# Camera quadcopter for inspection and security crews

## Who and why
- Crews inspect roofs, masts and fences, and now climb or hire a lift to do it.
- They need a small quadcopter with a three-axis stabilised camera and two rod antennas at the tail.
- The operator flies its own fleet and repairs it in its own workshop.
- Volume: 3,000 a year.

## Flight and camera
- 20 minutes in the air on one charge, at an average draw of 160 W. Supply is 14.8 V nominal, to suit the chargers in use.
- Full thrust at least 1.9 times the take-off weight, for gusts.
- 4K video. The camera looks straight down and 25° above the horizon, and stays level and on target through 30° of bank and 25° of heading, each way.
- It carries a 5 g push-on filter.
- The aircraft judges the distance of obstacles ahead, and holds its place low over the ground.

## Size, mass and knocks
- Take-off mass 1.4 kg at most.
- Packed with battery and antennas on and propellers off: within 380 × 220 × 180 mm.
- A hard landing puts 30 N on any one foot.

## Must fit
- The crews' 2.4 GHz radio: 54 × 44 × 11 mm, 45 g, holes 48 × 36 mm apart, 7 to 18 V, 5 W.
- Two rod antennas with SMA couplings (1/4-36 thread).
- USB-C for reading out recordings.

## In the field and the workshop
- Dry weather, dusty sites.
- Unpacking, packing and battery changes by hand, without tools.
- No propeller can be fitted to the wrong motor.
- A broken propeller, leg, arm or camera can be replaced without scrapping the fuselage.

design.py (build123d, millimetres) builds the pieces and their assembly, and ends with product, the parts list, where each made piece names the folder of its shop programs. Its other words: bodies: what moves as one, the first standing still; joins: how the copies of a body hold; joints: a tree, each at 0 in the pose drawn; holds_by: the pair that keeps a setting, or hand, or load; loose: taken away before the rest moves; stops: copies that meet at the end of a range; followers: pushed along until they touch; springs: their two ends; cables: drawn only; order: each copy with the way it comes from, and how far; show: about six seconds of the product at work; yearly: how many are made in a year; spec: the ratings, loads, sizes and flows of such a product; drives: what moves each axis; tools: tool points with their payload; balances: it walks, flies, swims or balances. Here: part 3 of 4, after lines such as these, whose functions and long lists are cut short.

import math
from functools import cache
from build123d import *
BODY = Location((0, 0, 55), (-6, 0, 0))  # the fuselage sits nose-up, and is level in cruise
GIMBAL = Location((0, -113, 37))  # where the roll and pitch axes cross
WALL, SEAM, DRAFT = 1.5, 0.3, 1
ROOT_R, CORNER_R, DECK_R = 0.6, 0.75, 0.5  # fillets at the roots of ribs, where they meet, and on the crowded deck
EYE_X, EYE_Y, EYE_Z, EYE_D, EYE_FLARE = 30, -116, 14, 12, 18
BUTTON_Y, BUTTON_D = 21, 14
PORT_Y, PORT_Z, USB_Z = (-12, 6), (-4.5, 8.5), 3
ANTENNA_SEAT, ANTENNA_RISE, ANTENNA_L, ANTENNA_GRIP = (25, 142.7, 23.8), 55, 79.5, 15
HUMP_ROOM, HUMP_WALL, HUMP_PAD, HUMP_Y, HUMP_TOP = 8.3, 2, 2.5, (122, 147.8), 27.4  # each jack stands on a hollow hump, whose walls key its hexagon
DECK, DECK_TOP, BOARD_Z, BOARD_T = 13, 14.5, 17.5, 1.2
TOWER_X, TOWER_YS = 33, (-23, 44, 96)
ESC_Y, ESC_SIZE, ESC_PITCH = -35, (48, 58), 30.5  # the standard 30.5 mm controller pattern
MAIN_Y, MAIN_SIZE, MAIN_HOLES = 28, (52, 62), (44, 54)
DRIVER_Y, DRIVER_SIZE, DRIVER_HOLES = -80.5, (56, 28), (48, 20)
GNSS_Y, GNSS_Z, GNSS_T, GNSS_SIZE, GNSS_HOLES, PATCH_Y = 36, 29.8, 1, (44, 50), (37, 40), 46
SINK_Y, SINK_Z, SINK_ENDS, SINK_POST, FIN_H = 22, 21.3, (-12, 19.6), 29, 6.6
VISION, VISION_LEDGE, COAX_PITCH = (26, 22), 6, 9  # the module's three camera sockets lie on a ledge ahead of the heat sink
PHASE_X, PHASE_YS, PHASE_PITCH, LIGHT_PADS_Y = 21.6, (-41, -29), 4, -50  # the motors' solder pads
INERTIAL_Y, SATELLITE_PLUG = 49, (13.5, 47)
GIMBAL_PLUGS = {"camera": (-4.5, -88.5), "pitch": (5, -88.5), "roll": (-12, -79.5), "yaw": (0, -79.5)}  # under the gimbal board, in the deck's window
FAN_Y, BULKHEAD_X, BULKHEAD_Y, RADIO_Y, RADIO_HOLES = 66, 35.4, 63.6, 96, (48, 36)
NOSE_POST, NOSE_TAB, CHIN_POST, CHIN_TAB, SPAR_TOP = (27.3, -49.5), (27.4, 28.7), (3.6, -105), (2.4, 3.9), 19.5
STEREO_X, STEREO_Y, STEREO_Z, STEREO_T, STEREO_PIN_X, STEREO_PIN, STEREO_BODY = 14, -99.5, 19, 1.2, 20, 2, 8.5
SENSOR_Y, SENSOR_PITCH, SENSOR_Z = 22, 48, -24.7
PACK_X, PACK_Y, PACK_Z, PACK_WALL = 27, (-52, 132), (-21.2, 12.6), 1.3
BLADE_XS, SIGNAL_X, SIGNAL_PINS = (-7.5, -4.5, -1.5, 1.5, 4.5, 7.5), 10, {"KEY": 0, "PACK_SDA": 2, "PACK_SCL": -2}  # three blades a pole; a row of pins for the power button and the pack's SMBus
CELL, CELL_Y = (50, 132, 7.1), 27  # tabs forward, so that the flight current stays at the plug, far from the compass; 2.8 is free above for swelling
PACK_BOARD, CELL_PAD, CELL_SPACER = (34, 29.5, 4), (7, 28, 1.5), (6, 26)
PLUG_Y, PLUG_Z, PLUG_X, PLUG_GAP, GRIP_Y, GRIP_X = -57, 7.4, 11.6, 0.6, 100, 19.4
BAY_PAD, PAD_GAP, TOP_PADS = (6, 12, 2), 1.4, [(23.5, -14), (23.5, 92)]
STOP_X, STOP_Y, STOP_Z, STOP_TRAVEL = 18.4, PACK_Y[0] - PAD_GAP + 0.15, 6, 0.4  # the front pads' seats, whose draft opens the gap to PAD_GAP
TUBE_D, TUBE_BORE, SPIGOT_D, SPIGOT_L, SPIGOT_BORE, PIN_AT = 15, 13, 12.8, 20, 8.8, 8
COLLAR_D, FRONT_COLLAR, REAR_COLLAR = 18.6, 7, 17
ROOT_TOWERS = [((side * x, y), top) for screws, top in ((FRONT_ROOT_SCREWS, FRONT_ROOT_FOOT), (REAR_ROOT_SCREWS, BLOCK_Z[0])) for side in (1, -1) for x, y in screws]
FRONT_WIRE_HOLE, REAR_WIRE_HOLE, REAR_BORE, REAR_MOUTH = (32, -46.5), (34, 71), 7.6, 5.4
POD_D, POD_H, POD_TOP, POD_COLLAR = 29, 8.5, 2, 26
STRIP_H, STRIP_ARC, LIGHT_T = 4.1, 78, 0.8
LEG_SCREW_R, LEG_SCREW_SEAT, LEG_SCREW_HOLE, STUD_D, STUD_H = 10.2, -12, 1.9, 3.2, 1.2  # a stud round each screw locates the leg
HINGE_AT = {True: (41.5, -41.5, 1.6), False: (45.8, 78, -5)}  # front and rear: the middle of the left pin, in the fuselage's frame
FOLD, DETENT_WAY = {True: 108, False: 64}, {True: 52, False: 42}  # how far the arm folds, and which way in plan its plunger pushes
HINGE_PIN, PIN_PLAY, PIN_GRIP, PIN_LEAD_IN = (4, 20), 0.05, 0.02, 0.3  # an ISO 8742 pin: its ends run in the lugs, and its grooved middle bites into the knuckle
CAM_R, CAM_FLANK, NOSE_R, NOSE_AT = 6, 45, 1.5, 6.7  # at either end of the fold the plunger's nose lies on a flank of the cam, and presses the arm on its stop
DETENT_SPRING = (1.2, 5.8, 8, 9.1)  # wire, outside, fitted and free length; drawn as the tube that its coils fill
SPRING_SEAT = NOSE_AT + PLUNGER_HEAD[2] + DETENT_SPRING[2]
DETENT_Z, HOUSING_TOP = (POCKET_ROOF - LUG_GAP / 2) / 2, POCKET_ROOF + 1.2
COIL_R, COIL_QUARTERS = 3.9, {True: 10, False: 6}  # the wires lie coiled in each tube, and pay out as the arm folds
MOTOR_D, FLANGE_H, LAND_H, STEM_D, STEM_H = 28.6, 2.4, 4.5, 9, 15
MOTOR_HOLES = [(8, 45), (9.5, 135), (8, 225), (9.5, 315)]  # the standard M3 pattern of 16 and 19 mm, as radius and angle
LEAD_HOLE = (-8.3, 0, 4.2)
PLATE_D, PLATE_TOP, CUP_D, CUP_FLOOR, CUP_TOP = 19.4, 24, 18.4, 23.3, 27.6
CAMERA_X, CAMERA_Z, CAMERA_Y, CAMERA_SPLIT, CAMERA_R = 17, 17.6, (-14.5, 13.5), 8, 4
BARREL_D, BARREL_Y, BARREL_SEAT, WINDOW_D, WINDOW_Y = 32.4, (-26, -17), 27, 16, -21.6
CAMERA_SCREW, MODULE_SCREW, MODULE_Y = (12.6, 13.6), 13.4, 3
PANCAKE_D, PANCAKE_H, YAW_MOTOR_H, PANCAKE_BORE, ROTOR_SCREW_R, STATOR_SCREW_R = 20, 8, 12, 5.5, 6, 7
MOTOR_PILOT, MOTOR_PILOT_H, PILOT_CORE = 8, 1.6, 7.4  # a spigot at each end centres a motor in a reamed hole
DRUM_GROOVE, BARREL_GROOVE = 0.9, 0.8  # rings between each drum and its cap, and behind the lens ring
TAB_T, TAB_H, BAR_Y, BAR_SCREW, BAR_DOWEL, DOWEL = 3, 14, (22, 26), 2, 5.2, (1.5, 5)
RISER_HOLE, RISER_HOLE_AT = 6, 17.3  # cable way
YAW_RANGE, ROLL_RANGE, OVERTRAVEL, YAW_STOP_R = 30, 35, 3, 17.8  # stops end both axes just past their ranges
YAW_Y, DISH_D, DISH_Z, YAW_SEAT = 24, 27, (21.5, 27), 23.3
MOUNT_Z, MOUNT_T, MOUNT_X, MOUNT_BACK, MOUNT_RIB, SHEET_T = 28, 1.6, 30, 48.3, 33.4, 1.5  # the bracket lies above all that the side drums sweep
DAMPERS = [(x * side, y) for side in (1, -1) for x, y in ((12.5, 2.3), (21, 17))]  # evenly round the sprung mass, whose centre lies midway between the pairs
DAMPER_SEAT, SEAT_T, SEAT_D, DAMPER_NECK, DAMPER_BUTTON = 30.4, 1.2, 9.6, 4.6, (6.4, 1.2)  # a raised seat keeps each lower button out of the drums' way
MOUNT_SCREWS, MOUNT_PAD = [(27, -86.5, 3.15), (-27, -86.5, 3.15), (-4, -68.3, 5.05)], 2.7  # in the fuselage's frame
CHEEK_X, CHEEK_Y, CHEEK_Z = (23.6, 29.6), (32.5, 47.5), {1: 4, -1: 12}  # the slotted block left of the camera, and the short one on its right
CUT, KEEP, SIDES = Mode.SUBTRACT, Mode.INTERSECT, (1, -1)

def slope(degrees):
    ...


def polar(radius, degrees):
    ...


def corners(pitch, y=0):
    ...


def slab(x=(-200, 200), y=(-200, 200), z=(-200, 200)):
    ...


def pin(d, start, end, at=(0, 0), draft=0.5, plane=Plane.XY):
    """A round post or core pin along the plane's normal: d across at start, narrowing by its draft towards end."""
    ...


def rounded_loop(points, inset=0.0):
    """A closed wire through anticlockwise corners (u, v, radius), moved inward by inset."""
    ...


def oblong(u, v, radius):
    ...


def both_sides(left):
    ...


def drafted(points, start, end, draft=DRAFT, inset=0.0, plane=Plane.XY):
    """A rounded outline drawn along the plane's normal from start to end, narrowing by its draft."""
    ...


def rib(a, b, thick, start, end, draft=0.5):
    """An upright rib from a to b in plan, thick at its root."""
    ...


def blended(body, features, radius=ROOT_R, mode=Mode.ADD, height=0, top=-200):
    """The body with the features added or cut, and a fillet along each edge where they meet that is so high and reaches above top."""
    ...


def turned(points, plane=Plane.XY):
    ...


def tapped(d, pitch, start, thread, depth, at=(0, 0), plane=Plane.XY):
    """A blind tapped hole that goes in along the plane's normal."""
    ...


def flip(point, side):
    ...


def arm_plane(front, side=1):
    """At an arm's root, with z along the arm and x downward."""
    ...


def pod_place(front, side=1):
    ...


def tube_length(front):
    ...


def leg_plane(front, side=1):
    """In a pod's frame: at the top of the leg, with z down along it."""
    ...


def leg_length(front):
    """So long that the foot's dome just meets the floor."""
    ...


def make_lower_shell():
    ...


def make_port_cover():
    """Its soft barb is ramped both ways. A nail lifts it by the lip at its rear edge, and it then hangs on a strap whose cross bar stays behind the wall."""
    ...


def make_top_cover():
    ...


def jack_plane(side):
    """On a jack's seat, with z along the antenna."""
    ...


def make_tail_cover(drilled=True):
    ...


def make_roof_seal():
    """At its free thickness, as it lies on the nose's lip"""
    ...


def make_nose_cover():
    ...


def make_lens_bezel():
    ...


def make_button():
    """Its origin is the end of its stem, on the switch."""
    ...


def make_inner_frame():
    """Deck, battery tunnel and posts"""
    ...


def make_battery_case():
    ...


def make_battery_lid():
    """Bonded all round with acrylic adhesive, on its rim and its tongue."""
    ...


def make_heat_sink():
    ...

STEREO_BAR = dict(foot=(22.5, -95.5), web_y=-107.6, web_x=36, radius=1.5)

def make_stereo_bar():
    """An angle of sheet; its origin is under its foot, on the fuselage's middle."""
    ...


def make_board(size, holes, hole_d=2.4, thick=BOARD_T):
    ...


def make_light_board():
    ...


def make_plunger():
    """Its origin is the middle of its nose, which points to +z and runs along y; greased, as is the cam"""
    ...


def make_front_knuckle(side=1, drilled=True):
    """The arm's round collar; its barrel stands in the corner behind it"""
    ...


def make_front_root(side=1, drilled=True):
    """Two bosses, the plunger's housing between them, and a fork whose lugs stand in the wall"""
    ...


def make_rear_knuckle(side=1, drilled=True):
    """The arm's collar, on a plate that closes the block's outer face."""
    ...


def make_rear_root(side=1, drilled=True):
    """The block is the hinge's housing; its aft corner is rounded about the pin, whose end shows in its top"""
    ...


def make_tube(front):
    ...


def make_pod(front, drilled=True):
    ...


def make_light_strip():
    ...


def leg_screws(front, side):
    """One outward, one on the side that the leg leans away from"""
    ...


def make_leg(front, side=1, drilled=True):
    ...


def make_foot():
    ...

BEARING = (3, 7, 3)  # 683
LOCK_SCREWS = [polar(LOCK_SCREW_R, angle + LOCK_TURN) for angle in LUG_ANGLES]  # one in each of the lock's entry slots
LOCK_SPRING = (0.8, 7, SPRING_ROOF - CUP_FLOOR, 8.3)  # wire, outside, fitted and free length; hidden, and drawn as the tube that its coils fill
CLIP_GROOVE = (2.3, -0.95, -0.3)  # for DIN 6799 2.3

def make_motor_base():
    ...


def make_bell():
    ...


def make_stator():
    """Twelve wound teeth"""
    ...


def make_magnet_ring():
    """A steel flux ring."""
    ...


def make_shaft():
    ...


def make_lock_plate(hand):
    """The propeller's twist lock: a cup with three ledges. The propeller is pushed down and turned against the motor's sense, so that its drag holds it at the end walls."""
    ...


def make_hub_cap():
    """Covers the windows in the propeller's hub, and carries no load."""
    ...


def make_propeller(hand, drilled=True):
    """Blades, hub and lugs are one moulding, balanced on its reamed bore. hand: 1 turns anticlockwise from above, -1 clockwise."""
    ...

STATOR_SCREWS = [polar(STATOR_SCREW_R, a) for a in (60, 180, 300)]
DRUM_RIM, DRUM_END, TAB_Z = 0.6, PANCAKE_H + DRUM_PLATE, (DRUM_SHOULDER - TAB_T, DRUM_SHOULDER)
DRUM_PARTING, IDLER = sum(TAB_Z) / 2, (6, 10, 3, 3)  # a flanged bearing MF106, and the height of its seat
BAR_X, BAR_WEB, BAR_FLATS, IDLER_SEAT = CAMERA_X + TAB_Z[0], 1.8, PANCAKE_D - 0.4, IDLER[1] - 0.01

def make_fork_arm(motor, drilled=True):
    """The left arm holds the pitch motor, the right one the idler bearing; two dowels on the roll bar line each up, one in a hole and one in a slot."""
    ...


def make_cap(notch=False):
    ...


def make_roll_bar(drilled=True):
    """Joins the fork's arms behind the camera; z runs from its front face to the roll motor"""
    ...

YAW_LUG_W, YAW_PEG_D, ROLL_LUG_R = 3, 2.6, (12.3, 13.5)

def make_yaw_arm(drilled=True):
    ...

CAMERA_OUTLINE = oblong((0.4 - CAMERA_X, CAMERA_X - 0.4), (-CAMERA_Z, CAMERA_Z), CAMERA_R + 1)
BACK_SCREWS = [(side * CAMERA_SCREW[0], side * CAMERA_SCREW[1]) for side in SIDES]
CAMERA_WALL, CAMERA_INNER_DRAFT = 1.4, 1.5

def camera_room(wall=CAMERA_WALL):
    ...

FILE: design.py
def barrel_bore():
    return pin(BARREL_SEAT - 2.6, 4 - BARREL_Y[1], -CAMERA_Y[0] - CAMERA_WALL - 0.3, draft=3)


def side_pad(side):
    return drafted(oblong((-9.5, 9.5), (-6.5, 6.5), 4), side * (CAMERA_X - 1.4), side * CAMERA_X, 0, plane=Plane.YZ)


def make_camera_housing(drilled=True):
    with BuildPart() as housing:
        add(drafted(CAMERA_OUTLINE, -CAMERA_SPLIT, -CAMERA_Y[0]))
        fillet(housing.faces().sort_by(Axis.Z)[-1].edges(), CAMERA_R)
        add(turned([(0, 9.5), (BARREL_D / 2 - 0.45, 9.5), (BARREL_D / 2 - 0.6, -BARREL_Y[1], 0.6), (BARREL_SEAT / 2, -BARREL_Y[1]), (BARREL_SEAT / 2 - 0.03, 2.6 - BARREL_Y[1]), (BARREL_SEAT / 2 - 0.4, 3 - BARREL_Y[1]), (0, 3 - BARREL_Y[1])]))
        add([side_pad(side) for side in SIDES])
        add(camera_room(), mode=CUT)
        bosses = [drafted([(u * side, v * side, r) for u, v, r in oblong((CAMERA_SCREW[0] - 2, 20), (CAMERA_SCREW[1] - 2, 20), 2)], -CAMERA_SPLIT, 14, -1.5) for side in SIDES]
        bosses += [drafted([(u * side, v * side, r) for u, v, r in oblong((-2, 2), (MODULE_SCREW - 2, 20), 1.9)], -MODULE_Y, 14, -1.5) for side in SIDES]
        add([boss & camera_room(0.6) for boss in bosses])
        add(barrel_bore(), mode=CUT)
        if drilled:
            add([tapped(1.6, 0.35, -CAMERA_SPLIT, 3.2, 4.2, at) for at in BACK_SCREWS], mode=CUT)
            add([tapped(1.6, 0.35, -MODULE_Y, 3.6, 4.6, (0, side * MODULE_SCREW)) for side in SIDES], mode=CUT)
            add([pin(d, 12 * way, 20 * way, (side * ROTOR_SCREW_R, 0), 0, Plane.YZ) for side in SIDES for d, way in ((1.8, 1), (3.5, -1))], mode=CUT)  # the wide ones let the driver through
            add([pin(d, 12 * way, 20 * way, draft=0, plane=Plane.YZ) for d, way in ((MOTOR_PILOT, 1), (IDLER[0], -1))], mode=CUT)
    return housing.part


def back_room(wall=3):
    return drafted(oblong((-10.5, 10.5), (-11, 11), 4), -CAMERA_SPLIT + 1, wall - CAMERA_Y[1] + 1.2, 8, wall - 0.9)


def make_camera_back(drilled=True):
    """A cover with cooling ribs; in zinc and thick, it balances the lens"""
    with BuildPart() as back:
        add(drafted(CAMERA_OUTLINE, -CAMERA_SPLIT, -CAMERA_SPLIT - 1.5, 6))
        add(drafted(oblong((-11.4, 11.4), (-11.9, 11.9), 5), -CAMERA_SPLIT - 1.4, 1.2 - CAMERA_Y[1], 8))
        add([rib((x, -8), (x, 8), 1.5, 1.3 - CAMERA_Y[1], -CAMERA_Y[1], 5) for x in (-7, -3.5, 0, 3.5, 7)])
        add(back_room(), mode=CUT)
        if drilled:
            add([pin(1.8, -CAMERA_SPLIT, -CAMERA_Y[1], at, 0) for at in BACK_SCREWS], mode=CUT)
    return back.part


def lens_ring_profile():
    """Outside from the back to the front, then the stepped hood inward, then the cored back, as (radius, z)."""
    r, seat, back, front, window = BARREL_D / 2, BARREL_SEAT / 2 + 0.03, -BARREL_Y[1], -BARREL_Y[0], -WINDOW_Y
    outside = [(r - BARREL_GROOVE - 0.02, back), (r - BARREL_GROOVE, back + BARREL_GROOVE), (r, back + BARREL_GROOVE), (r - 0.15, front - 0.9), (r - 0.9, front)]
    hood = [(14.3, front), (14.3, front - 0.6), (13, front - 0.6), (12.4, front - 1.6), (11.6, front - 1.6), (11, front - 2.4), (10.2, front - 2.4), (9.6, front - 3.2), (WINDOW_D / 2 + 0.05, front - 3.2), (WINDOW_D / 2 + 0.05, window), (7.25, window)]
    return outside, hood, [(7.25, back + 3.4), (8.8, back + 3.4), (seat - 0.6, front - 2.6), (seat - 0.04, front - 2.6), (seat + 0.03, back + 0.3), (seat + 0.3, back)]


def make_lens_ring():
    with BuildPart() as ring:
        with BuildSketch(Plane.XZ):
            Polygon(*sum(lens_ring_profile(), []), align=None)
        revolve(axis=Axis.Z)
    return ring.part


TRUNNION = dict(press=(6.04, -1.8), collar=(7, 0.6), journal=(5.99, 4), bore=4.5)  # diameter and end of each step


def make_trunnion():
    (press, low), (collar, shoulder), (journal, high), bore = TRUNNION.values()
    with BuildPart() as trunnion:
        with BuildSketch(Plane.XZ):
            Polygon((bore / 2, low), (press / 2 - 0.2, low), (press / 2, low + 0.2), (press / 2, 0), (collar / 2, 0), (collar / 2, shoulder), (journal / 2, shoulder), (journal / 2, high - 0.3), (journal / 2 - 0.3, high), (bore / 2, high), align=None)
        revolve(axis=Axis.Z)
    return trunnion.part


DAMPER_Z = YAW_SEAT + YAW_MOTOR_H  # underside of the damper plate
MOUNT_FRAME = Plane(GIMBAL.inverse() * BODY)


def cheek_outline(side):
    (inner, outer), (front, back) = CHEEK_X, CHEEK_Y
    return [(side * x, y, r) for x, y, r in ((outer, front, 2), (outer, back, 2), (inner, back, 0.6 if side > 0 else 2), (inner, front, 2))][::side]


def cheek_rooms(wall=1.4):
    rooms = [drafted([(x, y, 2.4) for x, y, _ in cheek_outline(side)], MOUNT_Z + 3, CHEEK_Z[side] + wall, 0.6, wall - 0.05) for side in SIDES]
    return [room.fillet(ROOT_R, room.edges().group_by(Axis.Z)[0]) for room in rooms]


def cheek_slot(inset=0.0, start=CHEEK_X[1] - 2.5):
    return drafted(oblong((38.8, 43.8), (7.5, 14.5), 2.2), start, CHEEK_X[1] + 30, 0, inset, Plane.YZ)


def button_rooms():
    """Under each seat, for a damper's lower button"""
    return [pin(DAMPER_BUTTON[0] + 0.6, MOUNT_Z, DAMPER_SEAT - SEAT_T, at, 2) for at in DAMPERS]


def bracket_rib(side):
    """Stiffens an arm from its screw's pad to the front damper"""
    path = Wire.make_polygon([flip((*at, 0), side) for at in ((MOUNT_X - 1.6, 24), (MOUNT_X - 1.6, 13.4), (DAMPERS[0][0] + 3, DAMPERS[0][1] + 1.4))], close=False)
    plan = Face(path.fillet_2d(3, [path.vertices().sort_by(Axis.Y)[1]]).offset_2d(0.75))
    return Solid.extrude_taper(Pos(0, 0, MOUNT_Z + 1) * plan, Vector(0, 0, MOUNT_RIB - MOUNT_Z - 1), DRAFT)


def cheek(side):
    """The left one runs out into a rib along the bracket's back."""
    block, inner, (front, back) = drafted(cheek_outline(side), MOUNT_Z + 0.5, CHEEK_Z[side], 0.6), CHEEK_X[0], (MOUNT_BACK - 1.7, MOUNT_BACK - 0.1)
    block = block.fillet(1.4, block.edges().group_by(Axis.Z)[0])
    if side < 0:
        return block
    joined = block.fuse(drafted([(0, front, 0.5), (inner + 4, front, 0.2), (inner + 1.2, back, 1), (0, back, 0.5)], MOUNT_Z + 0.5, CHEEK_Z[1] + 1.5, 0.55)).solid()
    return joined.fillet(CORNER_R, [joined.edges().sort_by_distance((inner, front, MOUNT_Z / 2))[0]])


def make_gimbal_bracket():
    back, top, (seat_x, seat_y) = MOUNT_BACK, MOUNT_Z + MOUNT_T, DAMPERS[0]
    arm = [(15.5, 15, 8), (seat_x - 4.4, seat_y + 2.6, 2), (seat_x + 2.2, seat_y - 4.2, 2), (MOUNT_X, 12.5, 6)]  # reaches forward to a front damper
    stop = YAW_RANGE + OVERTRAVEL + math.degrees(math.asin((YAW_LUG_W + YAW_PEG_D - 0.4) / 2 / YAW_STOP_R))
    peg_y, peg_x = polar(YAW_STOP_R, stop)
    pegs = [pin(YAW_PEG_D, MOUNT_Z + 0.5, YAW_SEAT, (side * peg_x, YAW_Y + peg_y), DRAFT) for side in SIDES]
    with BuildPart() as bracket:
        add(blended(slab(z=(MOUNT_Z, top)), [*pegs, *[solid for side in SIDES for solid in (cheek(side), bracket_rib(side))]]))
        add(drafted(both_sides([(15.5, 40, 15), *arm, (MOUNT_X, back, 2)]), 0, 40, 0), mode=KEEP)
        add([pin(SEAT_D + 1.6, DAMPER_SEAT, 40, (side * seat_x, seat_y), -45) for side in SIDES], mode=CUT)  # the ribs keep clear of the front dampers
        add([pin(SEAT_D, MOUNT_Z, DAMPER_SEAT, at, 0) for at in DAMPERS])
        add([*cheek_rooms(), cheek_slot(1.3), cheek_slot(0, CHEEK_X[1] - 0.5)], mode=CUT)
        for x, y, z in MOUNT_SCREWS:  # pads square to the fuselage's deck
            add([pin(5.6, z - MOUNT_PAD / 2, end, (x, y), 12, MOUNT_FRAME) for end in (z, z - MOUNT_PAD)])
            add(pin(2.7, MOUNT_Z - 3, top + 5, tuple(MOUNT_FRAME.from_local_coords((x, y, z - MOUNT_PAD / 2)))[:2], 0), mode=CUT)
        add([pin(DAMPER_NECK, MOUNT_Z, DAMPER_SEAT, at, 0) for at in DAMPERS] + button_rooms(), mode=CUT)
    return bracket.part


def make_damper():
    """A bellows of 30 Shore A, 1.25 N/mm along and 0.4 across: the gimbal sways at 7 to 43 Hz, and the rotors turn at 100 and more.
    Its necks sit in the bracket and the damper plate; z = 0 is the bracket's seat."""
    high, neck, bore, (button, thick) = DAMPER_Z - DAMPER_SEAT, DAMPER_NECK / 2, 1.6, DAMPER_BUTTON

    def end(face, way, plate):
        rows = [(bore, plate + thick), (neck + 0.2, plate + thick), (button / 2, plate + 0.5), (button / 2, plate), (neck, plate), (neck, 0), (3, 0), (3, -0.6)]
        return [(r, face + way * z) for r, z in rows]

    with BuildPart() as damper:
        add(turned([*end(0, -1, SEAT_T), (5, high / 2, 1.4), *end(high, 1, SHEET_T)[::-1], (bore, high - 0.6), (3.9, high / 2, 0.7), (bore, 0.6)]))
    return damper.part


def make_damper_plate():
    """About the yaw axis"""
    spots, half = [(x, y - YAW_Y) for x, y in DAMPERS], 4
    (front_x, front_y), (side_x, side_y) = spots[:2]
    front_arm = [(front_x - half, side_y - half, 3), (front_x - half, front_y - half, 3.9), (front_x + half, front_y - half, 3.9), (front_x + half, side_y - half, 3)]
    side_arm = [(side_x + half, side_y - half, 3.9), (side_x + half, side_y + half, 3.9), (13, side_y + half + 2, 5)]
    with BuildPart() as plate:
        with BuildSketch():
            add(Face(rounded_loop(both_sides([*front_arm, *side_arm, (7, 10.5, 6)]))))
            with Locations(spots):
                Circle(DAMPER_NECK / 2, mode=CUT)
            Circle(MOTOR_PILOT / 2 + 0.05, mode=CUT)
            with Locations(STATOR_SCREWS):
                Circle(0.95, mode=CUT)
        extrude(amount=SHEET_T)
    return plate.part


# ================================================================ bought parts, modelled simply
def make_screw(d, length, head_d, head_h, point=0.0):
    """A pan head with a cross recess; point: the length of a self-tapping tip."""
    tip = [(0.1 * d, -length), (d / 2, point - length)] if point else [(0.38 * d, -length), (d / 2, 0.12 * d - length)]
    with BuildPart() as screw:
        add(turned([(0, -length), *tip, (d / 2, 0), (head_d / 2, 0), (head_d / 2, 0.5 * head_h), (0.32 * head_d, head_h), (0, head_h)]))
        with BuildSketch(Plane.XY.offset(head_h)):
            Rectangle(0.5 * head_d, 0.12 * head_d)
            Rectangle(0.12 * head_d, 0.5 * head_d)
        extrude(amount=-0.55 * head_h, mode=CUT)
    return screw.part


def make_tapping(d, length):
    return make_screw(d, length, round(1.9 * d, 1), round(0.83 * d, 2), 0.8 * d)


def make_lock_screw():
    return turned([(0, -5), (0.6, -5), (0.8, -4.8), (0.8, -0.7), (1.5, 0), (0.6, 0), (0, -0.7)])


def make_ring(bore, outside, high):
    return turned([(bore / 2, 0), (outside / 2, 0), (outside / 2, high), (bore / 2, high)])


def make_sleeve(bore, hole, length):
    """Silicone tube, 0.2 over the hole that it lines; in the gimbal it is slit, and goes on after the leads are threaded."""
    return make_ring(bore, hole + 0.2, length)


def make_outer_ring(inside, outside, wide, flange=0.0):
    """With its shields."""
    r, lip = outside / 2, inside / 2 + 0.7
    rim = [(r, wide - 0.6), (flange / 2, wide - 0.6), (flange / 2, wide)] if flange else [(r, wide)]
    return turned([(lip, 0), (r, 0), *rim, (lip, wide), (lip, wide - 0.3), (inside / 2 + 0.05, wide - 0.3), (inside / 2 + 0.05, 0.3), (lip, 0.3)])


def make_clip():
    with BuildPart() as clip:
        with BuildSketch():
            Circle(3)
            Circle(CLIP_GROOVE[0] / 2, mode=CUT)
            Polygon((0, -0.97), (0.8, -0.97), (3, -1.5), (3, 1.5), (0.8, 0.97), (0, 0.97), align=None, mode=CUT)
        extrude(amount=0.6)
    return clip.part


def make_hinge_pin():
    r, half = HINGE_PIN[0] / 2, HINGE_PIN[1] / 2
    return turned([(0, -half), (r - 0.3, -half), (r, 0.3 - half), (r, half - 0.4), (r - 0.3, half), (0, half)])


def make_disc(d, high):
    return pin(d, 0, high, draft=0)


def make_block(width, length, high, radius=0.8):
    return drafted(oblong((-width / 2, width / 2), (-length / 2, length / 2), radius), 0, high, 0)


PANCAKE_ROTOR_HOLES, PANCAKE_THREAD = [polar(ROTOR_SCREW_R, 90 * k) for k in range(4)], 3.2


def make_pancake(rotor, high=PANCAKE_H):
    """A gimbal motor's turning or fixed part; bearings and encoder lie inside, and the hollow shaft's mouths are rounded for the leads."""
    r, bore, pilot, split = PANCAKE_D / 2, PANCAKE_BORE / 2, MOTOR_PILOT / 2 - 0.01, high / 2 + 0.3

    def end(z, way):
        tip = z + way * MOTOR_PILOT_H
        return [(bore, tip - way * 0.8), (bore + 0.7, tip), (pilot - 0.3, tip), (pilot, tip - way * 0.3), (pilot, z), (r - 0.3, z), (r, z - way * 0.3)]

    with BuildPart() as motor:
        if rotor:
            add(turned([*end(0, -1), (r, high / 2), (bore + 0.8, high / 2), (bore + 0.8, split), (bore, split)]))
            add([pin(1.6, 0, PANCAKE_THREAD, at, 0) for at in PANCAKE_ROTOR_HOLES], mode=CUT)
        else:
            add(turned([*end(high, 1), (r, split), (bore, split)]))
            add([pin(1.6, high, high - PANCAKE_THREAD, at, 0) for at in STATOR_SCREWS], mode=CUT)
    return motor.part


def make_camera_module():
    """Sensor board, holder and an M12 x 0.5 lens."""
    front = -WINDOW_Y - 0.3
    with BuildPart() as module:
        add(drafted(oblong((-9, 9), (-15.2, 15.2), 2), -MODULE_Y - 1, -MODULE_Y, 0))
        add(drafted(oblong((-8, 8), (-8, 8), 2), -MODULE_Y, 6, 0))
        add(turned([(0, 6), (7.5, 6), (7.5, 11), (6, 11), (6, 15), (7, 15), (7, front), (5.9, front), (5.4, front - 1.2), (3, front - 0.4), (0, front - 0.15)]))
        add([pin(1.8, -MODULE_Y - 1, -MODULE_Y, (0, side * MODULE_SCREW), 0) for side in SIDES], mode=CUT)
    return module.part


def make_stereo_camera():
    """z = 0 is the face of its board, which bears on the back of the bar's web."""
    board = Pos(0, 0, -0.8) * make_block(STEREO_BODY + 2.5, STEREO_BODY, 0.8)
    return make_block(STEREO_BODY, STEREO_BODY, 3.2).fuse(board, turned([(0, 3.2), (3.25, 3.2), (3.25, 6.2), (2.2, 6.2), (1.8, 5.7), (0, 6)]))


def make_down_sensor():
    with BuildPart() as sensor:
        add(make_block(14, SENSOR_PITCH + 6, 1.2, 2))
        add(Pos(0, 0, -4.5) * make_block(12, 38, 4.5))
        add([pin(8, -4.5, -6.7, (0, y), 0) for y in (-13, 0, 13)])
        add([pin(2.4, 0, 1.2, (0, side * SENSOR_PITCH / 2), 0) for side in SIDES], mode=CUT)
    return sensor.part


COAX_Y, COAX_TOP = -(VISION[1] + VISION_LEDGE) / 2, 2.2


def make_vision_module():
    with BuildPart() as module:
        add(make_block(*VISION, SINK_Z - BOARD_Z - BOARD_T))
        add(Pos(0, -VISION_LEDGE / 2) * make_block(VISION[0], VISION[1] + VISION_LEDGE, 1.2))
        add([Pos(k * COAX_PITCH, COAX_Y) * make_block(7.4, 2.8, COAX_TOP, 0.3) for k in (-1, 0, 1)])
    return module.part


def make_radio():
    with BuildPart() as radio:
        add([make_block(RADIO_HOLES[0] + 6, RADIO_HOLES[1] + 8, 1.2, 2), make_block(40, RADIO_HOLES[1] + 8, 8.5, 2)])
        add([slab((x - 0.6, x + 0.6), (-20, 20), (8.5, 11)) for x in range(-16, 17, 4)])
        add([pin(2.4, 0, 1.2, at, 0) for at in corners(RADIO_HOLES)], mode=CUT)
    return radio.part


def make_fan():
    with BuildPart() as fan:
        add(make_block(20, 20, 6, 1.5))
        add(make_ring(9, 18.6, 6), mode=CUT)
        add([Rot(0, 0, 72 * k) * Pos(6.7, 0, 3) * Rot(35, 0, 0) * slab((-2.7, 2.7), (-2.6, 2.6), (-0.25, 0.25)) for k in range(5)])
    return fan.part


def make_usb_socket():
    """Hangs under the deck, with a USB-C mouth towards +x."""
    with BuildPart() as socket:
        add(slab((-3.6, 5), (-10, 10), (USB_Z - DECK - 3.5, 0)))
        add(drafted(oblong((-4.17, 4.17), (USB_Z - DECK - 1.28, USB_Z - DECK + 1.28), 1.25), -1.2, 6, 0, plane=Plane.YZ), mode=CUT)
        add([pin(2, 0, -5, (0, side * 7), 0) for side in SIDES], mode=CUT)
    return socket.part


CONTACTS = [(x, 0, 2.5) for x in BLADE_XS] + [(SIGNAL_X, z, 0.3) for z in SIGNAL_PINS.values()]  # x, z and half the height of each blade and pin


def contact_prisms(outline, grow=0.0):
    """An outline in plan, drawn through the height of each contact."""
    return [Solid.extrude(Face(Wire.make_polygon([(x + u, v, z - half - grow) for u, v in outline])), (0, 0, 2 * (half + grow))) for x, z, half in CONTACTS]


def make_battery_socket():
    blades = contact_prisms([(0.3, -PLUG_GAP), (0.3, 4.2), (0.08, 5), (-0.08, 5), (-0.3, 4.2), (-0.3, -PLUG_GAP)])
    return slab((-PLUG_X, PLUG_X), (-6, -PLUG_GAP), (-4.5, BOARD_Z - PLUG_Z)).fuse(*blades)


def make_battery_plug():
    """Each slot leaves its blade 0.5 all round; two spring leaves lead the blade in, press on it and follow it."""
    wall, leaf = PACK_Y[0] - PLUG_Y, [(0.85, 0), (0.3, 2.6), (0.3, 3.2), (0.45, 3.2), (0.45, 2.6), (0.85, 0.7)]
    flanges = [slab((-PLUG_X - 1.4, PLUG_X + 1.4), y, (-4, 3.8)) for y in ((wall - 1, wall - 0.05), (wall + PACK_WALL + 0.15, wall + 1.9))]
    body = slab((-PLUG_X, PLUG_X), (0, wall + 1.9), (-4, 3.8)).fuse(*flanges) - contact_prisms([(0.8, 0), (0.8, 5.8), (-0.8, 5.8), (-0.8, 0)], 0.5)
    return body.fuse(*[solid for side in SIDES for solid in contact_prisms([(side * u, v) for u, v in leaf])])


SMA_D, SMA_PITCH, SMA_END, SMA_NUT = 6.35, 0.706, 8.5, 1.6


def make_hexagon(flats, low, high):
    return Solid.extrude(Face(Wire.make_polygon([(*polar(flats / math.sqrt(3), 60 * k), low) for k in range(6)])), (0, 0, high - low))


def make_antenna_jack():
    return make_hexagon(8, -1.6, 0).fuse(pin(SMA_D, 0, SMA_END, draft=0), pin(3.5, -4.5, -1.6, draft=0))


def make_jack_nut():
    return make_hexagon(8, 0, SMA_NUT) - pin(SMA_D, 0, SMA_NUT, draft=0)


def make_antenna():
    """Straight and rigid; its sleeve is the coupling, and is tightened by hand."""
    with BuildPart() as antenna:
        add(turned([(0, 0), (5, 0, 0.4), (4.9, ANTENNA_GRIP, 0.8), (3.6, ANTENNA_GRIP), (3.05, ANTENNA_L, 2.7), (0, ANTENNA_L)]))
        add(pin(SMA_D, 0, 5.2, draft=0), mode=CUT)
    return antenna.part


# ================================================================ places
def facing(point, way=(0, 0, 1), x=None):
    """At that point, with z along way."""
    return Plane(point, x_dir=x, z_dir=way).location


DOWN, FORWARD = (0, 0, -1), (0, -1, 0)
ARMS = [(True, 1), (True, -1), (False, 1), (False, -1)]  # front left, front right, rear left, rear right
ARM_NAMES = ["front left", "front right", "rear left", "rear right"]
HANDS, BLADE_ANGLES = [-1, 1, 1, -1], [40, -35, -45, 49]
PODS = [pod_place(*arm) for arm in ARMS]
ROTORS = [Location(pod.position, (0, 0, angle)) for pod, angle in zip(PODS, BLADE_ANGLES)]
TUBES = [arm_plane(*arm).offset(FRONT_COLLAR if arm[0] else REAR_COLLAR).location for arm in ARMS]
FEET = [pod * leg_plane(*arm).offset(leg_length(arm[0])).location for pod, arm in zip(PODS, ARMS)]
HINGES = [BODY * facing(flip(HINGE_AT[front], side)) for front, side in ARMS]
PLUNGERS = [hinge * facing(flip((*polar(-NOSE_AT, DETENT_WAY[front]), DETENT_Z), side), flip((*polar(1, DETENT_WAY[front]), 0), side), flip((*polar(1, DETENT_WAY[front] + 90), 0), side))
            for hinge, (front, side) in zip(HINGES, ARMS)]
BEARINGS = [Pos(0, 0, z) for z in (0, STEM_H - BEARING[2])]

CAMERA = GIMBAL * Plane.XZ.location
PITCH_DRUM, IDLER_DRUM = (GIMBAL * facing((side * CAMERA_X, 0, 0), (side, 0, 0), (0, 1, 0)) for side in SIDES)
ROLL_DRUM = GIMBAL * facing((0, BAR_Y[1], 0), (0, 1, 0), (0, 0, 1))
ROLL_BAR = GIMBAL * facing((0, BAR_Y[0], 0), (0, 1, 0), (1, 0, 0))
YAW_MOTOR = GIMBAL * Pos(0, YAW_Y, YAW_SEAT)
PANCAKES = [ROLL_DRUM, PITCH_DRUM]
CAMERA_INSIDE = CAMERA_X - 0.4 - (CAMERA_WALL - 0.1) - (CAMERA_SPLIT + 2.6) * slope(CAMERA_INNER_DRAFT)

GIMBAL_SCREWS = {  # M1.6 x 4, by what they hold
    "damper plate": [YAW_MOTOR * Pos(*at, YAW_MOTOR_H + SHEET_T) for at in STATOR_SCREWS],
    "yaw rotor": [YAW_MOTOR * facing((side * ROTOR_SCREW_R, 0, DISH_Z[0] + 0.08 - YAW_SEAT), DOWN) for side in SIDES],
    "roll stator": [ROLL_DRUM * Pos(*at, DRUM_END) for at in STATOR_SCREWS],
    "roll rotor": [ROLL_DRUM * facing((side * ROTOR_SCREW_R, 0, -BAR_WEB), DOWN) for side in SIDES],
    "pitch stator": [PITCH_DRUM * Pos(*at, DRUM_END) for at in STATOR_SCREWS],
    "pitch rotor": [CAMERA * facing((CAMERA_INSIDE, side * ROTOR_SCREW_R, 0), (-1, 0, 0)) for side in SIDES],
    "module": [CAMERA * facing((0, side * MODULE_SCREW, -MODULE_Y - 1), DOWN) for side in SIDES],
    "back": [CAMERA * facing((*at, -CAMERA_SPLIT - 1.5), DOWN) for at in BACK_SCREWS]}
BOARD_SCREWS = {  # 2.2 x 5.5
    "controller": [(*at, BOARD_Z + BOARD_T) for at in corners((ESC_PITCH, ESC_PITCH), ESC_Y)],
    "main": [(*at, BOARD_Z + BOARD_T) for at in corners(MAIN_HOLES, MAIN_Y)],
    "gimbal": [(*at, BOARD_Z + BOARD_T) for at in corners(DRIVER_HOLES, DRIVER_Y)],
    "radio": [(*at, BOARD_Z + 1.2) for at in corners(RADIO_HOLES, RADIO_Y)],
    "stereo": [(side * STEREO_X, STEREO_Y, STEREO_Z + STEREO_T) for side in SIDES],
    "sensor": [(0, SENSOR_Y + side * SENSOR_PITCH / 2, SENSOR_Z + 1.2) for side in SIDES]}
EYES = [BODY * facing((side * EYE_X, EYE_Y + 2.4, EYE_Z), FORWARD, (1, 0, 0)) for side in SIDES]
JACKS = [BODY * jack_plane(side).offset(-HUMP_PAD).location for side in SIDES]
BAY_PADS = [BODY * facing((side * x, y, PACK_Z[1] + PAD_GAP), DOWN, (1, 0, 0)) for side in SIDES for x, y in TOP_PADS]
BAY_PADS += [BODY * facing((side * STOP_X, STOP_Y - (DECK - STOP_Z) * slope(0.5), STOP_Z), (0, 1, -slope(0.5)), (1, 0, 0)) for side in SIDES]
USB = BODY * Pos(TOWER_X, sum(PORT_Y) / 2, DECK)
PACK_FLOOR, PACK_BOARD_Y, GNSS_TOP, SWITCH_H, SWITCH_TRAVEL = PACK_Z[0] + PACK_WALL, PACK_Y[0] + 1.9 + PACK_BOARD[2], GNSS_Z + GNSS_T, 2.5, 0.25
CELL_FRONT = CELL_Y - CELL[1] / 2

if __name__ == "__main__":
    clockwise_lock, anticlockwise_lock, hub_cap, bell, base, stator = make_lock_plate(-1), make_lock_plate(1), make_hub_cap(), make_bell(), make_motor_base(), make_stator()
    magnet_ring, shaft, clip, foot, damper, side_cap = make_magnet_ring(), make_shaft(), make_clip(), make_foot(), make_damper(), make_cap()
    front_pod, rear_pod, front_tube, rear_tube = make_pod(True), make_pod(False), make_tube(True), make_tube(False)
    clockwise, anticlockwise, strip, light_board, bezel = make_propeller(-1), make_propeller(1), make_light_strip(), make_light_board(), make_lens_bezel()
    inner_ring, outer_ring, shim, spring = make_ring(3, 4.3, 3), make_outer_ring(4.3, 7, 3), make_ring(3.05, 4.2, 0.3), make_ring(LOCK_SPRING[1] - 2 * LOCK_SPRING[0], *LOCK_SPRING[1:3])
    grommet, dowel = make_sleeve(3.2, LEAD_HOLE[2], LAND_H), make_disc(*DOWEL)
    pancake_stator, pancake_rotor, antenna, jack, jack_nut = make_pancake(False), make_pancake(True), make_antenna(), make_antenna_jack(), make_jack_nut()
    cell, cell_pad, stereo_camera, eye_glass, twist_pin = make_block(*CELL, 2), make_block(*CELL_PAD), make_stereo_camera(), make_disc(8, 0.6), make_disc(2, 3)
    motor_screw, lock_screw, gimbal_screw, fork_screw, socket_screw = make_screw(3, 6, 5.6, 2.4), make_lock_screw(), make_screw(1.6, 4, 3.2, 1.3), make_screw(1.6, 6, 3.2, 1.3), make_screw(2, 5, 4, 1.6)
    board_screw, cover_screw, small_screw, leg_screw = make_tapping(2.2, 5.5), make_tapping(2.2, 9.5), make_tapping(1.7, 5), make_tapping(1.7, 9)
    root_screw, sink_screw, bay_pad = make_tapping(2.5, 30), make_tapping(2.2, 6.5), make_block(*BAY_PAD)
    hinge_pin, plunger, detent_spring = make_hinge_pin(), make_plunger(), make_ring(DETENT_SPRING[1] - 2 * DETENT_SPRING[0], *DETENT_SPRING[1:3])
    assembly = Compound(children=[
        BODY * make_lower_shell(),  # Lower shell-1
        BODY * make_top_cover(),  # Top cover-1
        BODY * make_tail_cover(),  # Tail cover-1
        BODY * make_nose_cover(),  # Nose cover-1
        BODY * make_roof_seal(),  # Roof seal-1
        BODY * make_inner_frame(),  # Inner frame-1
        *[place * bay_pad for place in BAY_PADS],  # Bay pad
        BODY * make_port_cover(),  # Port cover-1
        BODY * Pos(0, BUTTON_Y, GNSS_TOP + SWITCH_H) * make_button(),  # Button-1
        *[eye * bezel for eye in EYES],  # Lens bezel
        *[eye * Pos(0, 0, 0.9) * eye_glass for eye in EYES],  # Lens window
        *[BODY * facing((side * TOWER_X, y, DECK - WALL), DOWN) * cover_screw for side in SIDES for y in TOWER_YS],  # Cover screw
        *[BODY * Pos(side * NOSE_POST[0], NOSE_POST[1], NOSE_TAB[1]) * small_screw for side in SIDES],  # Nose screw
        *[BODY * facing((side * CHIN_POST[0], CHIN_POST[1], CHIN_TAB[0]), DOWN) * small_screw for side in SIDES],  # Chin screw
        *[place * jack for place in JACKS],  # Antenna jack
        *[place * Pos(0, 0, HUMP_PAD) * jack_nut for place in JACKS],  # Jack nut
        *[place * Pos(0, 0, HUMP_PAD + SMA_NUT) * antenna for place in JACKS],  # Antenna
        BODY * Pos(0, ESC_Y, BOARD_Z) * make_board(ESC_SIZE, (ESC_PITCH, ESC_PITCH)),  # Motor controller-1
        BODY * Pos(0, MAIN_Y, BOARD_Z) * make_board(MAIN_SIZE, MAIN_HOLES),  # Main board-1
        BODY * Pos(0, DRIVER_Y, BOARD_Z) * make_board(DRIVER_SIZE, DRIVER_HOLES),  # Gimbal board-1
        BODY * Pos(0, GNSS_Y, GNSS_Z) * make_board(GNSS_SIZE, GNSS_HOLES, 2, GNSS_T),  # Satellite board-1
        BODY * Pos(0, SINK_Y, BOARD_Z + BOARD_T) * make_vision_module(),  # Vision module-1
        BODY * Pos(0, INERTIAL_Y, BOARD_Z + BOARD_T) * make_block(14, 12, 6.5),  # Inertial module-1
        BODY * Pos(0, PATCH_Y, GNSS_TOP) * make_block(25, 25, 4, 3),  # Patch antenna-1
        BODY * Pos(0, BUTTON_Y, GNSS_TOP) * (make_block(4.2, 3.2, 1.6) - Pos(0, 0, 1.2 - SWITCH_TRAVEL) * make_disc(1.9, 2)),  # Power switch-1
        BODY * Pos(0, BUTTON_Y, GNSS_TOP + 1.2) * make_disc(1.8, SWITCH_H - 1.2),  # Switch plunger-1
        BODY * Pos(0, SINK_Y, SINK_Z) * make_heat_sink(),  # Heat sink-1
        *[BODY * Pos(side * SINK_POST, SINK_Y, SINK_Z + 1.6) * sink_screw for side in SIDES],  # Sink screw
        BODY * facing((0, FAN_Y + 3, DECK_TOP + 10), FORWARD, (1, 0, 0)) * make_fan(),  # Fan-1
        BODY * Pos(0, RADIO_Y, BOARD_Z) * make_radio(),  # Radio-1
        BODY * Pos(0, 0, STEREO_Z) * make_stereo_bar(),  # Stereo bar-1
        *[BODY * facing((side * EYE_X, STEREO_BAR["web_y"] + STEREO_T, EYE_Z), FORWARD, (1, 0, 0)) * stereo_camera for side in SIDES],  # Stereo camera
        BODY * Pos(0, SENSOR_Y, SENSOR_Z) * make_down_sensor(),  # Downward sensor-1
        USB * make_usb_socket(),  # USB socket-1
        *[USB * Pos(0, side * 7, DECK_TOP - DECK) * socket_screw for side in SIDES],  # Socket screw
        *[BODY * Pos(at) * board_screw for group in BOARD_SCREWS.values() for at in group],  # Board screw
        *[BODY * facing((*at, GNSS_Z), DOWN) * small_screw for at in corners(GNSS_HOLES, GNSS_Y)],  # Satellite screw
        BODY * Pos(0, PLUG_Y, PLUG_Z) * make_battery_socket(),  # Battery socket-1
        BODY * Pos(0, PLUG_Y, PLUG_Z) * make_battery_plug(),  # Battery plug-1
        BODY * make_battery_case(),  # Battery case-1
        BODY * make_battery_lid(),  # Battery lid-1
        *[BODY * Pos(0, CELL_Y, PACK_FLOOR + k * CELL[2]) * cell for k in range(4)],  # Cell
        *[BODY * facing((side * (CELL[0] - CELL_PAD[0] - 1) / 2, CELL_FRONT, PACK_FLOOR + 2 * CELL[2]), FORWARD, (1, 0, 0)) * cell_pad for side in SIDES],  # Cell pad
        BODY * facing((0, CELL_FRONT, PACK_FLOOR + 2 * CELL[2]), FORWARD, (1, 0, 0)) * make_block(*CELL_SPACER, CELL_FRONT - PACK_BOARD_Y),  # Cell spacer-1
        BODY * facing((0, PACK_BOARD_Y, PACK_FLOOR + PACK_BOARD[1] / 2), FORWARD, (1, 0, 0)) * make_block(*PACK_BOARD),  # Protection board-1
        BODY * make_front_root(1),  # Front left root-1
        BODY * make_front_root(-1),  # Front right root-1
        BODY * make_rear_root(1),  # Rear left root-1
        BODY * make_rear_root(-1),  # Rear right root-1
        *[BODY * facing((*at, top - WALL), DOWN) * root_screw for at, top in ROOT_TOWERS],  # Root screw
        BODY * make_front_knuckle(1),  # Front left knuckle-1
        BODY * make_front_knuckle(-1),  # Front right knuckle-1
        BODY * make_rear_knuckle(1),  # Rear left knuckle-1
        BODY * make_rear_knuckle(-1),  # Rear right knuckle-1
        *[place * hinge_pin for place in HINGES],  # Hinge pin
        *[place * plunger for place in PLUNGERS],  # Detent plunger
        *[place * Pos(0, 0, NOSE_AT - SPRING_SEAT) * detent_spring for place in PLUNGERS],  # Detent spring
        *[place * front_tube for place in TUBES[:2]],  # Front tube
        *[place * rear_tube for place in TUBES[2:]],  # Rear tube
        *[place * facing((TUBE_D / 2 - 3.1, 0, z), (1, 0, 0)) * twist_pin for place, (front, _) in zip(TUBES, ARMS) for z in (PIN_AT, tube_length(front) - PIN_AT)],  # Twist pin
        *[place * front_pod for place in PODS[:2]],  # Front pod
        *[place * rear_pod for place in PODS[2:]],  # Rear pod
        *[place * strip for place in PODS[:2]],  # Light strip
        *[place * Pos(0, 0, -POD_H) * light_board for place in PODS[:2]],  # Light board
        PODS[0] * make_leg(*ARMS[0]),  # Front left leg-1
        PODS[1] * make_leg(*ARMS[1]),  # Front right leg-1
        PODS[2] * make_leg(*ARMS[2]),  # Rear left leg-1
        PODS[3] * make_leg(*ARMS[3]),  # Rear right leg-1
        *[place * facing((*at, LEG_SCREW_SEAT), DOWN) * leg_screw for place, arm in zip(PODS, ARMS) for at in leg_screws(*arm)],  # Leg screw
        *[place * foot for place in FEET],  # Foot
        *[place * base for place in PODS],  # Motor base
        *[place * Pos(*LEAD_HOLE[:2]) * grommet for place in PODS],  # Lead grommet
        *[place * stator for place in PODS],  # Stator
        *[place * facing((*polar(*hole), -POD_TOP), DOWN) * motor_screw for place in PODS for hole in MOTOR_HOLES],  # Motor screw
        *[place * at * outer_ring for place in PODS for at in BEARINGS],  # Bearing outer ring
        *[place * at * inner_ring for place in ROTORS for at in BEARINGS],  # Bearing inner ring
        *[place * bell for place in ROTORS],  # Bell
        *[place * magnet_ring for place in ROTORS],  # Magnet ring
        *[place * shaft for place in ROTORS],  # Motor shaft
        *[place * Pos(0, 0, -0.3) * shim for place in ROTORS],  # Shim
        *[place * Pos(0, 0, -0.9) * clip for place in ROTORS],  # Shaft clip
        *[place * clockwise_lock for place, hand in zip(ROTORS, HANDS) if hand < 0],  # Clockwise lock plate
        *[place * anticlockwise_lock for place, hand in zip(ROTORS, HANDS) if hand > 0],  # Anticlockwise lock plate
        *[place * Pos(0, 0, CUP_FLOOR) * spring for place in ROTORS],  # Lock spring
        *[place * Pos(*at, CUP_FLOOR) * lock_screw for place in ROTORS for at in LOCK_SCREWS],  # Lock screw
        *[place * hub_cap for place in ROTORS],  # Hub cap
        *[place * clockwise for place, hand in zip(ROTORS, HANDS) if hand < 0],  # Clockwise propeller
        *[place * anticlockwise for place, hand in zip(ROTORS, HANDS) if hand > 0],  # Anticlockwise propeller
        GIMBAL * make_gimbal_bracket(),  # Gimbal bracket-1
        *[BODY * facing((x, y, z - MOUNT_PAD), DOWN) * cover_screw for x, y, z in MOUNT_SCREWS],  # Bracket screw
        *[GIMBAL * Pos(*at, DAMPER_SEAT) * damper for at in DAMPERS],  # Damper
        GIMBAL * Pos(0, YAW_Y, DAMPER_Z) * make_damper_plate(),  # Damper plate-1
        YAW_MOTOR * make_pancake(False, YAW_MOTOR_H),  # Yaw stator-1
        YAW_MOTOR * make_pancake(True, YAW_MOTOR_H),  # Yaw rotor-1
        *[place * pancake_stator for place in PANCAKES],  # Gimbal stator
        *[place * pancake_rotor for place in PANCAKES],  # Gimbal rotor
        *[place * gimbal_screw for group in GIMBAL_SCREWS.values() for place in group],  # Gimbal screw
        ROLL_DRUM * make_yaw_arm(),  # Yaw arm-1
        ROLL_DRUM * make_cap(notch=True),  # Roll cap-1
        ROLL_BAR * make_roll_bar(),  # Roll bar-1
        PITCH_DRUM * make_fork_arm(motor=True),  # Motor arm-1
        IDLER_DRUM * make_fork_arm(motor=False),  # Idler arm-1
        *[drum * Pos(sum(BAR_Y) / 2, side * BAR_SCREW, TAB_Z[1]) * fork_screw for drum in (PITCH_DRUM, IDLER_DRUM) for side in SIDES],  # Fork screw
        *[drum * Pos(sum(BAR_Y) / 2, side * BAR_DOWEL, TAB_Z[0] - DOWEL[1] / 2) * dowel for drum in (PITCH_DRUM, IDLER_DRUM) for side in SIDES],  # Fork dowel
        *[drum * side_cap for drum in (PITCH_DRUM, IDLER_DRUM)],  # Side cap
        IDLER_DRUM * Pos(0, 0, IDLER[3] + 0.6 - IDLER[2]) * make_outer_ring(7, *IDLER[1:3], 11.2),  # Idler outer ring-1
        IDLER_DRUM * Pos(0, 0, IDLER[3] + 0.6 - IDLER[2]) * make_ring(IDLER[0], 7, IDLER[2]),  # Idler inner ring-1
        IDLER_DRUM * make_trunnion(),  # Trunnion-1
        IDLER_DRUM * Pos(0, 0, -2.2) * make_sleeve(3.7, TRUNNION["bore"], 6.5),  # Trunnion sleeve-1
        IDLER_DRUM * facing((9.4, 0, 2), (1, 0, 0)) * make_sleeve(2.4, 3.2, 4.6),  # Idler sleeve-1
        ROLL_DRUM * Pos(RISER_HOLE_AT, 0, TAB_Z[0] - 0.2) * make_sleeve(5, RISER_HOLE, TAB_T + 0.4),  # Riser sleeve-1
        CAMERA * make_camera_housing(),  # Camera housing-1
        CAMERA * make_camera_back(),  # Camera back-1
        CAMERA * make_camera_module(),  # Camera module-1
        CAMERA * make_lens_ring(),  # Lens ring-1
        CAMERA * Pos(0, 0, -WINDOW_Y) * make_disc(WINDOW_D, 0.8),  # Camera window-1
    ])


# ================================================================ cables
def spot(place, point=(0, 0, 0)):
    return [round(c, 3) for c in (place * Pos(point)).position]


def way(place, vector=(0, 0, 1)):
    return [round(c, 5) for c in (place * Pos(vector)).position - place.position]


def stations(body, place, *rows):
    """Points that a cable passes on one body, each with its heading, given in that place's frame."""
    return [[body, spot(place, point), way(place, Vector(heading).normalized())] for point, heading in rows]


def cable(d, colour, *runs):
    return {"d": d, "finish": f"{colour} rubber", "through": [station for run in runs for station in run]}


def beside(run, radius, angle):
    """One wire of a bundle: the run moved off its middle, without twist."""
    moved, out = [], Vector(run[0][2]).cross(Vector(0.6, 0.8, 0))
    for body, point, heading in run:
        along = Vector(heading)
        out = (out - along * out.dot(along)).normalized()
        u, v = polar(radius, angle)
        moved.append([body, [round(c, 3) for c in Vector(point) + out * u + along.cross(out) * v], heading])
    return moved


UPRIGHT, BACKWARD, BOARD_TOP = (0, 0, 1), (0, 1, 0), BOARD_Z + BOARD_T


def inside(side, *rows):
    return stations("airframe", BODY, *[(flip(point, side), flip(heading, side)) for point, heading in rows])


def tube_coil(front):
    """In a tube's frame, from the pod's end: the wires are heat-set to this coil, so they draw back in as the arm opens."""
    start, end, count = tube_length(front) - SPIGOT_L - 7, SPIGOT_L + 7, COIL_QUARTERS[front]
    drop = (start - end) / count
    return [((*polar(COIL_R, 90 * k), start - drop * k), (*polar(COIL_R * math.pi / 2, 90 * k + 90), -drop)) for k in range(count + 1)]


def arm_cables(k):
    """Three phase wires of 20 AWG in thin FEP from the stator to the controller; in front also the light's pair. They slide in the knuckle, and wrap round its barrel as it folds."""
    (front, side), length, body = ARMS[k], tube_length(ARMS[k][0]), f"{ARM_NAMES[k]} arm"
    motor = stations(body, PODS[k], ((LEAD_HOLE[0], 0, 4.9), DOWN), ((LEAD_HOLE[0], 0, 2), DOWN), ((-14.5, 0, -3.6), (-1, 0, -0.1)))
    arm = stations(body, TUBES[k], ((0, 0, length - 14), DOWN), *tube_coil(front), ((0, 0, 14), DOWN))
    if front:
        arm += stations(body, TUBES[k], ((0, 0, 0), DOWN), ((-2, 0, -9.5), (-0.25, 0, -1)))
        arm += inside(side, ((33.8, -48.6, 6.3), (-0.75, 0.6, 0.6)), ((*FRONT_WIRE_HOLE, 11.5), UPRIGHT), ((*FRONT_WIRE_HOLE, 18), UPRIGHT), ((28, -42.5, 24.5), (-1, 0.3, 0)))
    else:
        arm += stations(body, TUBES[k], ((0, 0, -14.5), DOWN))
        arm += inside(side, ((38, 69.3, -2), (-1, 0.3, 0.1)), ((*REAR_WIRE_HOLE, 3), UPRIGHT), ((*REAR_WIRE_HOLE, 13.5), UPRIGHT), ((37.6, 62, 19.6), FORWARD), ((37.6, 0, 19.6), FORWARD), ((27.5, -15.5, 24.5), (-0.7, -1, 0)))
    wires = []
    for j, colour in enumerate(("red", "white", "black")):
        pad = inside(side, ((PHASE_X, PHASE_YS[not front] + (j - 1) * PHASE_PITCH, BOARD_TOP + 0.1), DOWN))
        wires.append(cable(1.3, colour, beside(motor + arm, 0.8, 120 * j), pad))
    for pole, colour in list(zip(SIDES, ("red", "black"))) * front:
        board = stations(body, PODS[k], ((-1, 1.2 * pole, LIGHT_T - POD_H + 0.45), (-1, 0, 0)), ((-13, 2.2 * pole, -4.6), (-1, 0, 0.2)))
        wires.append(cable(0.8, colour, board, beside(arm, 1.8, 60 * pole), inside(side, ((PHASE_X, LIGHT_PADS_Y - 1.1 * pole, BOARD_TOP + 0.1), DOWN))))
    return wires


def coil(centre, radius, heights, start, quarters):
    """A service loop about an upright axis, from the angle start on; anticlockwise if quarters is positive."""
    count, sense = abs(quarters), math.copysign(1, quarters)
    turns = [(start + 90 * sense * k, heights[0] + (heights[1] - heights[0]) * k / count) for k in range(count + 1)]
    return [(tuple(Vector(*centre, z) + polar(radius, angle)), (*polar(sense, angle + 90), 0)) for angle, z in turns]


def gimbal_cables():
    """Each lead is threaded with its plug turned lengthwise: 3 x 1.4 for a motor, 2.8 x 1.1 at the camera's end, through bores of 5.5 and 4.5.
    Loops of 60 mm and more let the plugs go in while the gimbal hangs below the nose, and leave the dampers free."""
    def to_board(name, *loop):
        return inside(1, *coil(*loop), ((*GIMBAL_PLUGS[name], BOARD_Z - 0.1), UPRIGHT))

    def through_yaw(x):
        return stations("yaw link", GIMBAL, ((x, YAW_Y, 21.2), UPRIGHT)) + stations("airframe", GIMBAL, ((x, YAW_Y, DAMPER_Z + 1), UPRIGHT))

    def through_roll(side):
        x = 1.3 * side
        fork = stations("roll link", GIMBAL, ((19.3 * side, 17.5, 0), BACKWARD), ((15.6 * side, 21.1, 0), (-side, 0, 0)), ((5 * side, 22.4, 0), (-side, 0, 0)), ((x, 26.4, 0), BACKWARD))
        return fork + stations("yaw link", GIMBAL, ((x, 33, -0.5), BACKWARD), ((x, 36.55, 3.4), UPRIGHT), ((x, 36.55, 13.6), UPRIGHT), ((x, 33, 17.2), FORWARD), ((x, 27.8, 17.4), FORWARD)) + through_yaw(x)

    lead = [((10.3, 0, 4.6), (0.45, 0, -0.9)), ((14, 0, 2.3), (1, 0, 0))]
    camera = stations("camera", GIMBAL, ((-8.1, 0, 0), (-1, 0, 0)), ((-20, 0, 0), (-1, 0, 0)))
    loop = stations("roll link", GIMBAL, ((-24, 4, 0), BACKWARD), ((-21.5, 7.2, 0), (0.9, 0.4, 0)), ((-19, 10.4, 0), BACKWARD))
    video = inside(1, ((-6, -87, 12.3), (-1, 1, 0)), ((-16, -79, 11), (-1, 0.2, 0)), ((-27, -78, 10.3), (-1, 0, 0)), ((-34.5, -78, 15.5), UPRIGHT), ((-29, -70, 24.5), (1, 1.4, 0.3)),
                   ((-10, -50, 28), (0.7, 1, 0)), ((4, -20, 27.5), BACKWARD), ((3, 1, 27.5), BACKWARD), ((0, SINK_Y + COAX_Y, BOARD_TOP + COAX_TOP + 0.1), DOWN))
    yaw = stations("airframe", GIMBAL, ((0, YAW_Y + PANCAKE_D / 2 + 0.1, DAMPER_Z - 2.5), BACKWARD), ((0, YAW_Y + 13.8, DAMPER_Z + 1), UPRIGHT))
    return [cable(1.3, "black", camera, loop, through_roll(-1), video),
            cable(0.7, "black", camera, loop, through_roll(-1), to_board("camera", (-11, -87.5), 4, (12.6, 14.4), -90, -6)),  # the same bundle's branch for supply and inertial sensor
            cable(1, "black", stations("roll link", PITCH_DRUM, *lead), through_roll(1), to_board("pitch", (12, -87.5), 5.5, (12, 14.4), -90, 6)),
            cable(1, "black", stations("yaw link", ROLL_DRUM, *lead), through_yaw(0), to_board("roll", (-11, -87.5), 6, (12.2, 14.4), -90, -5)),
            cable(1, "black", yaw, to_board("yaw", (3, -75), 4, (9.8, 12), 90, -6))]
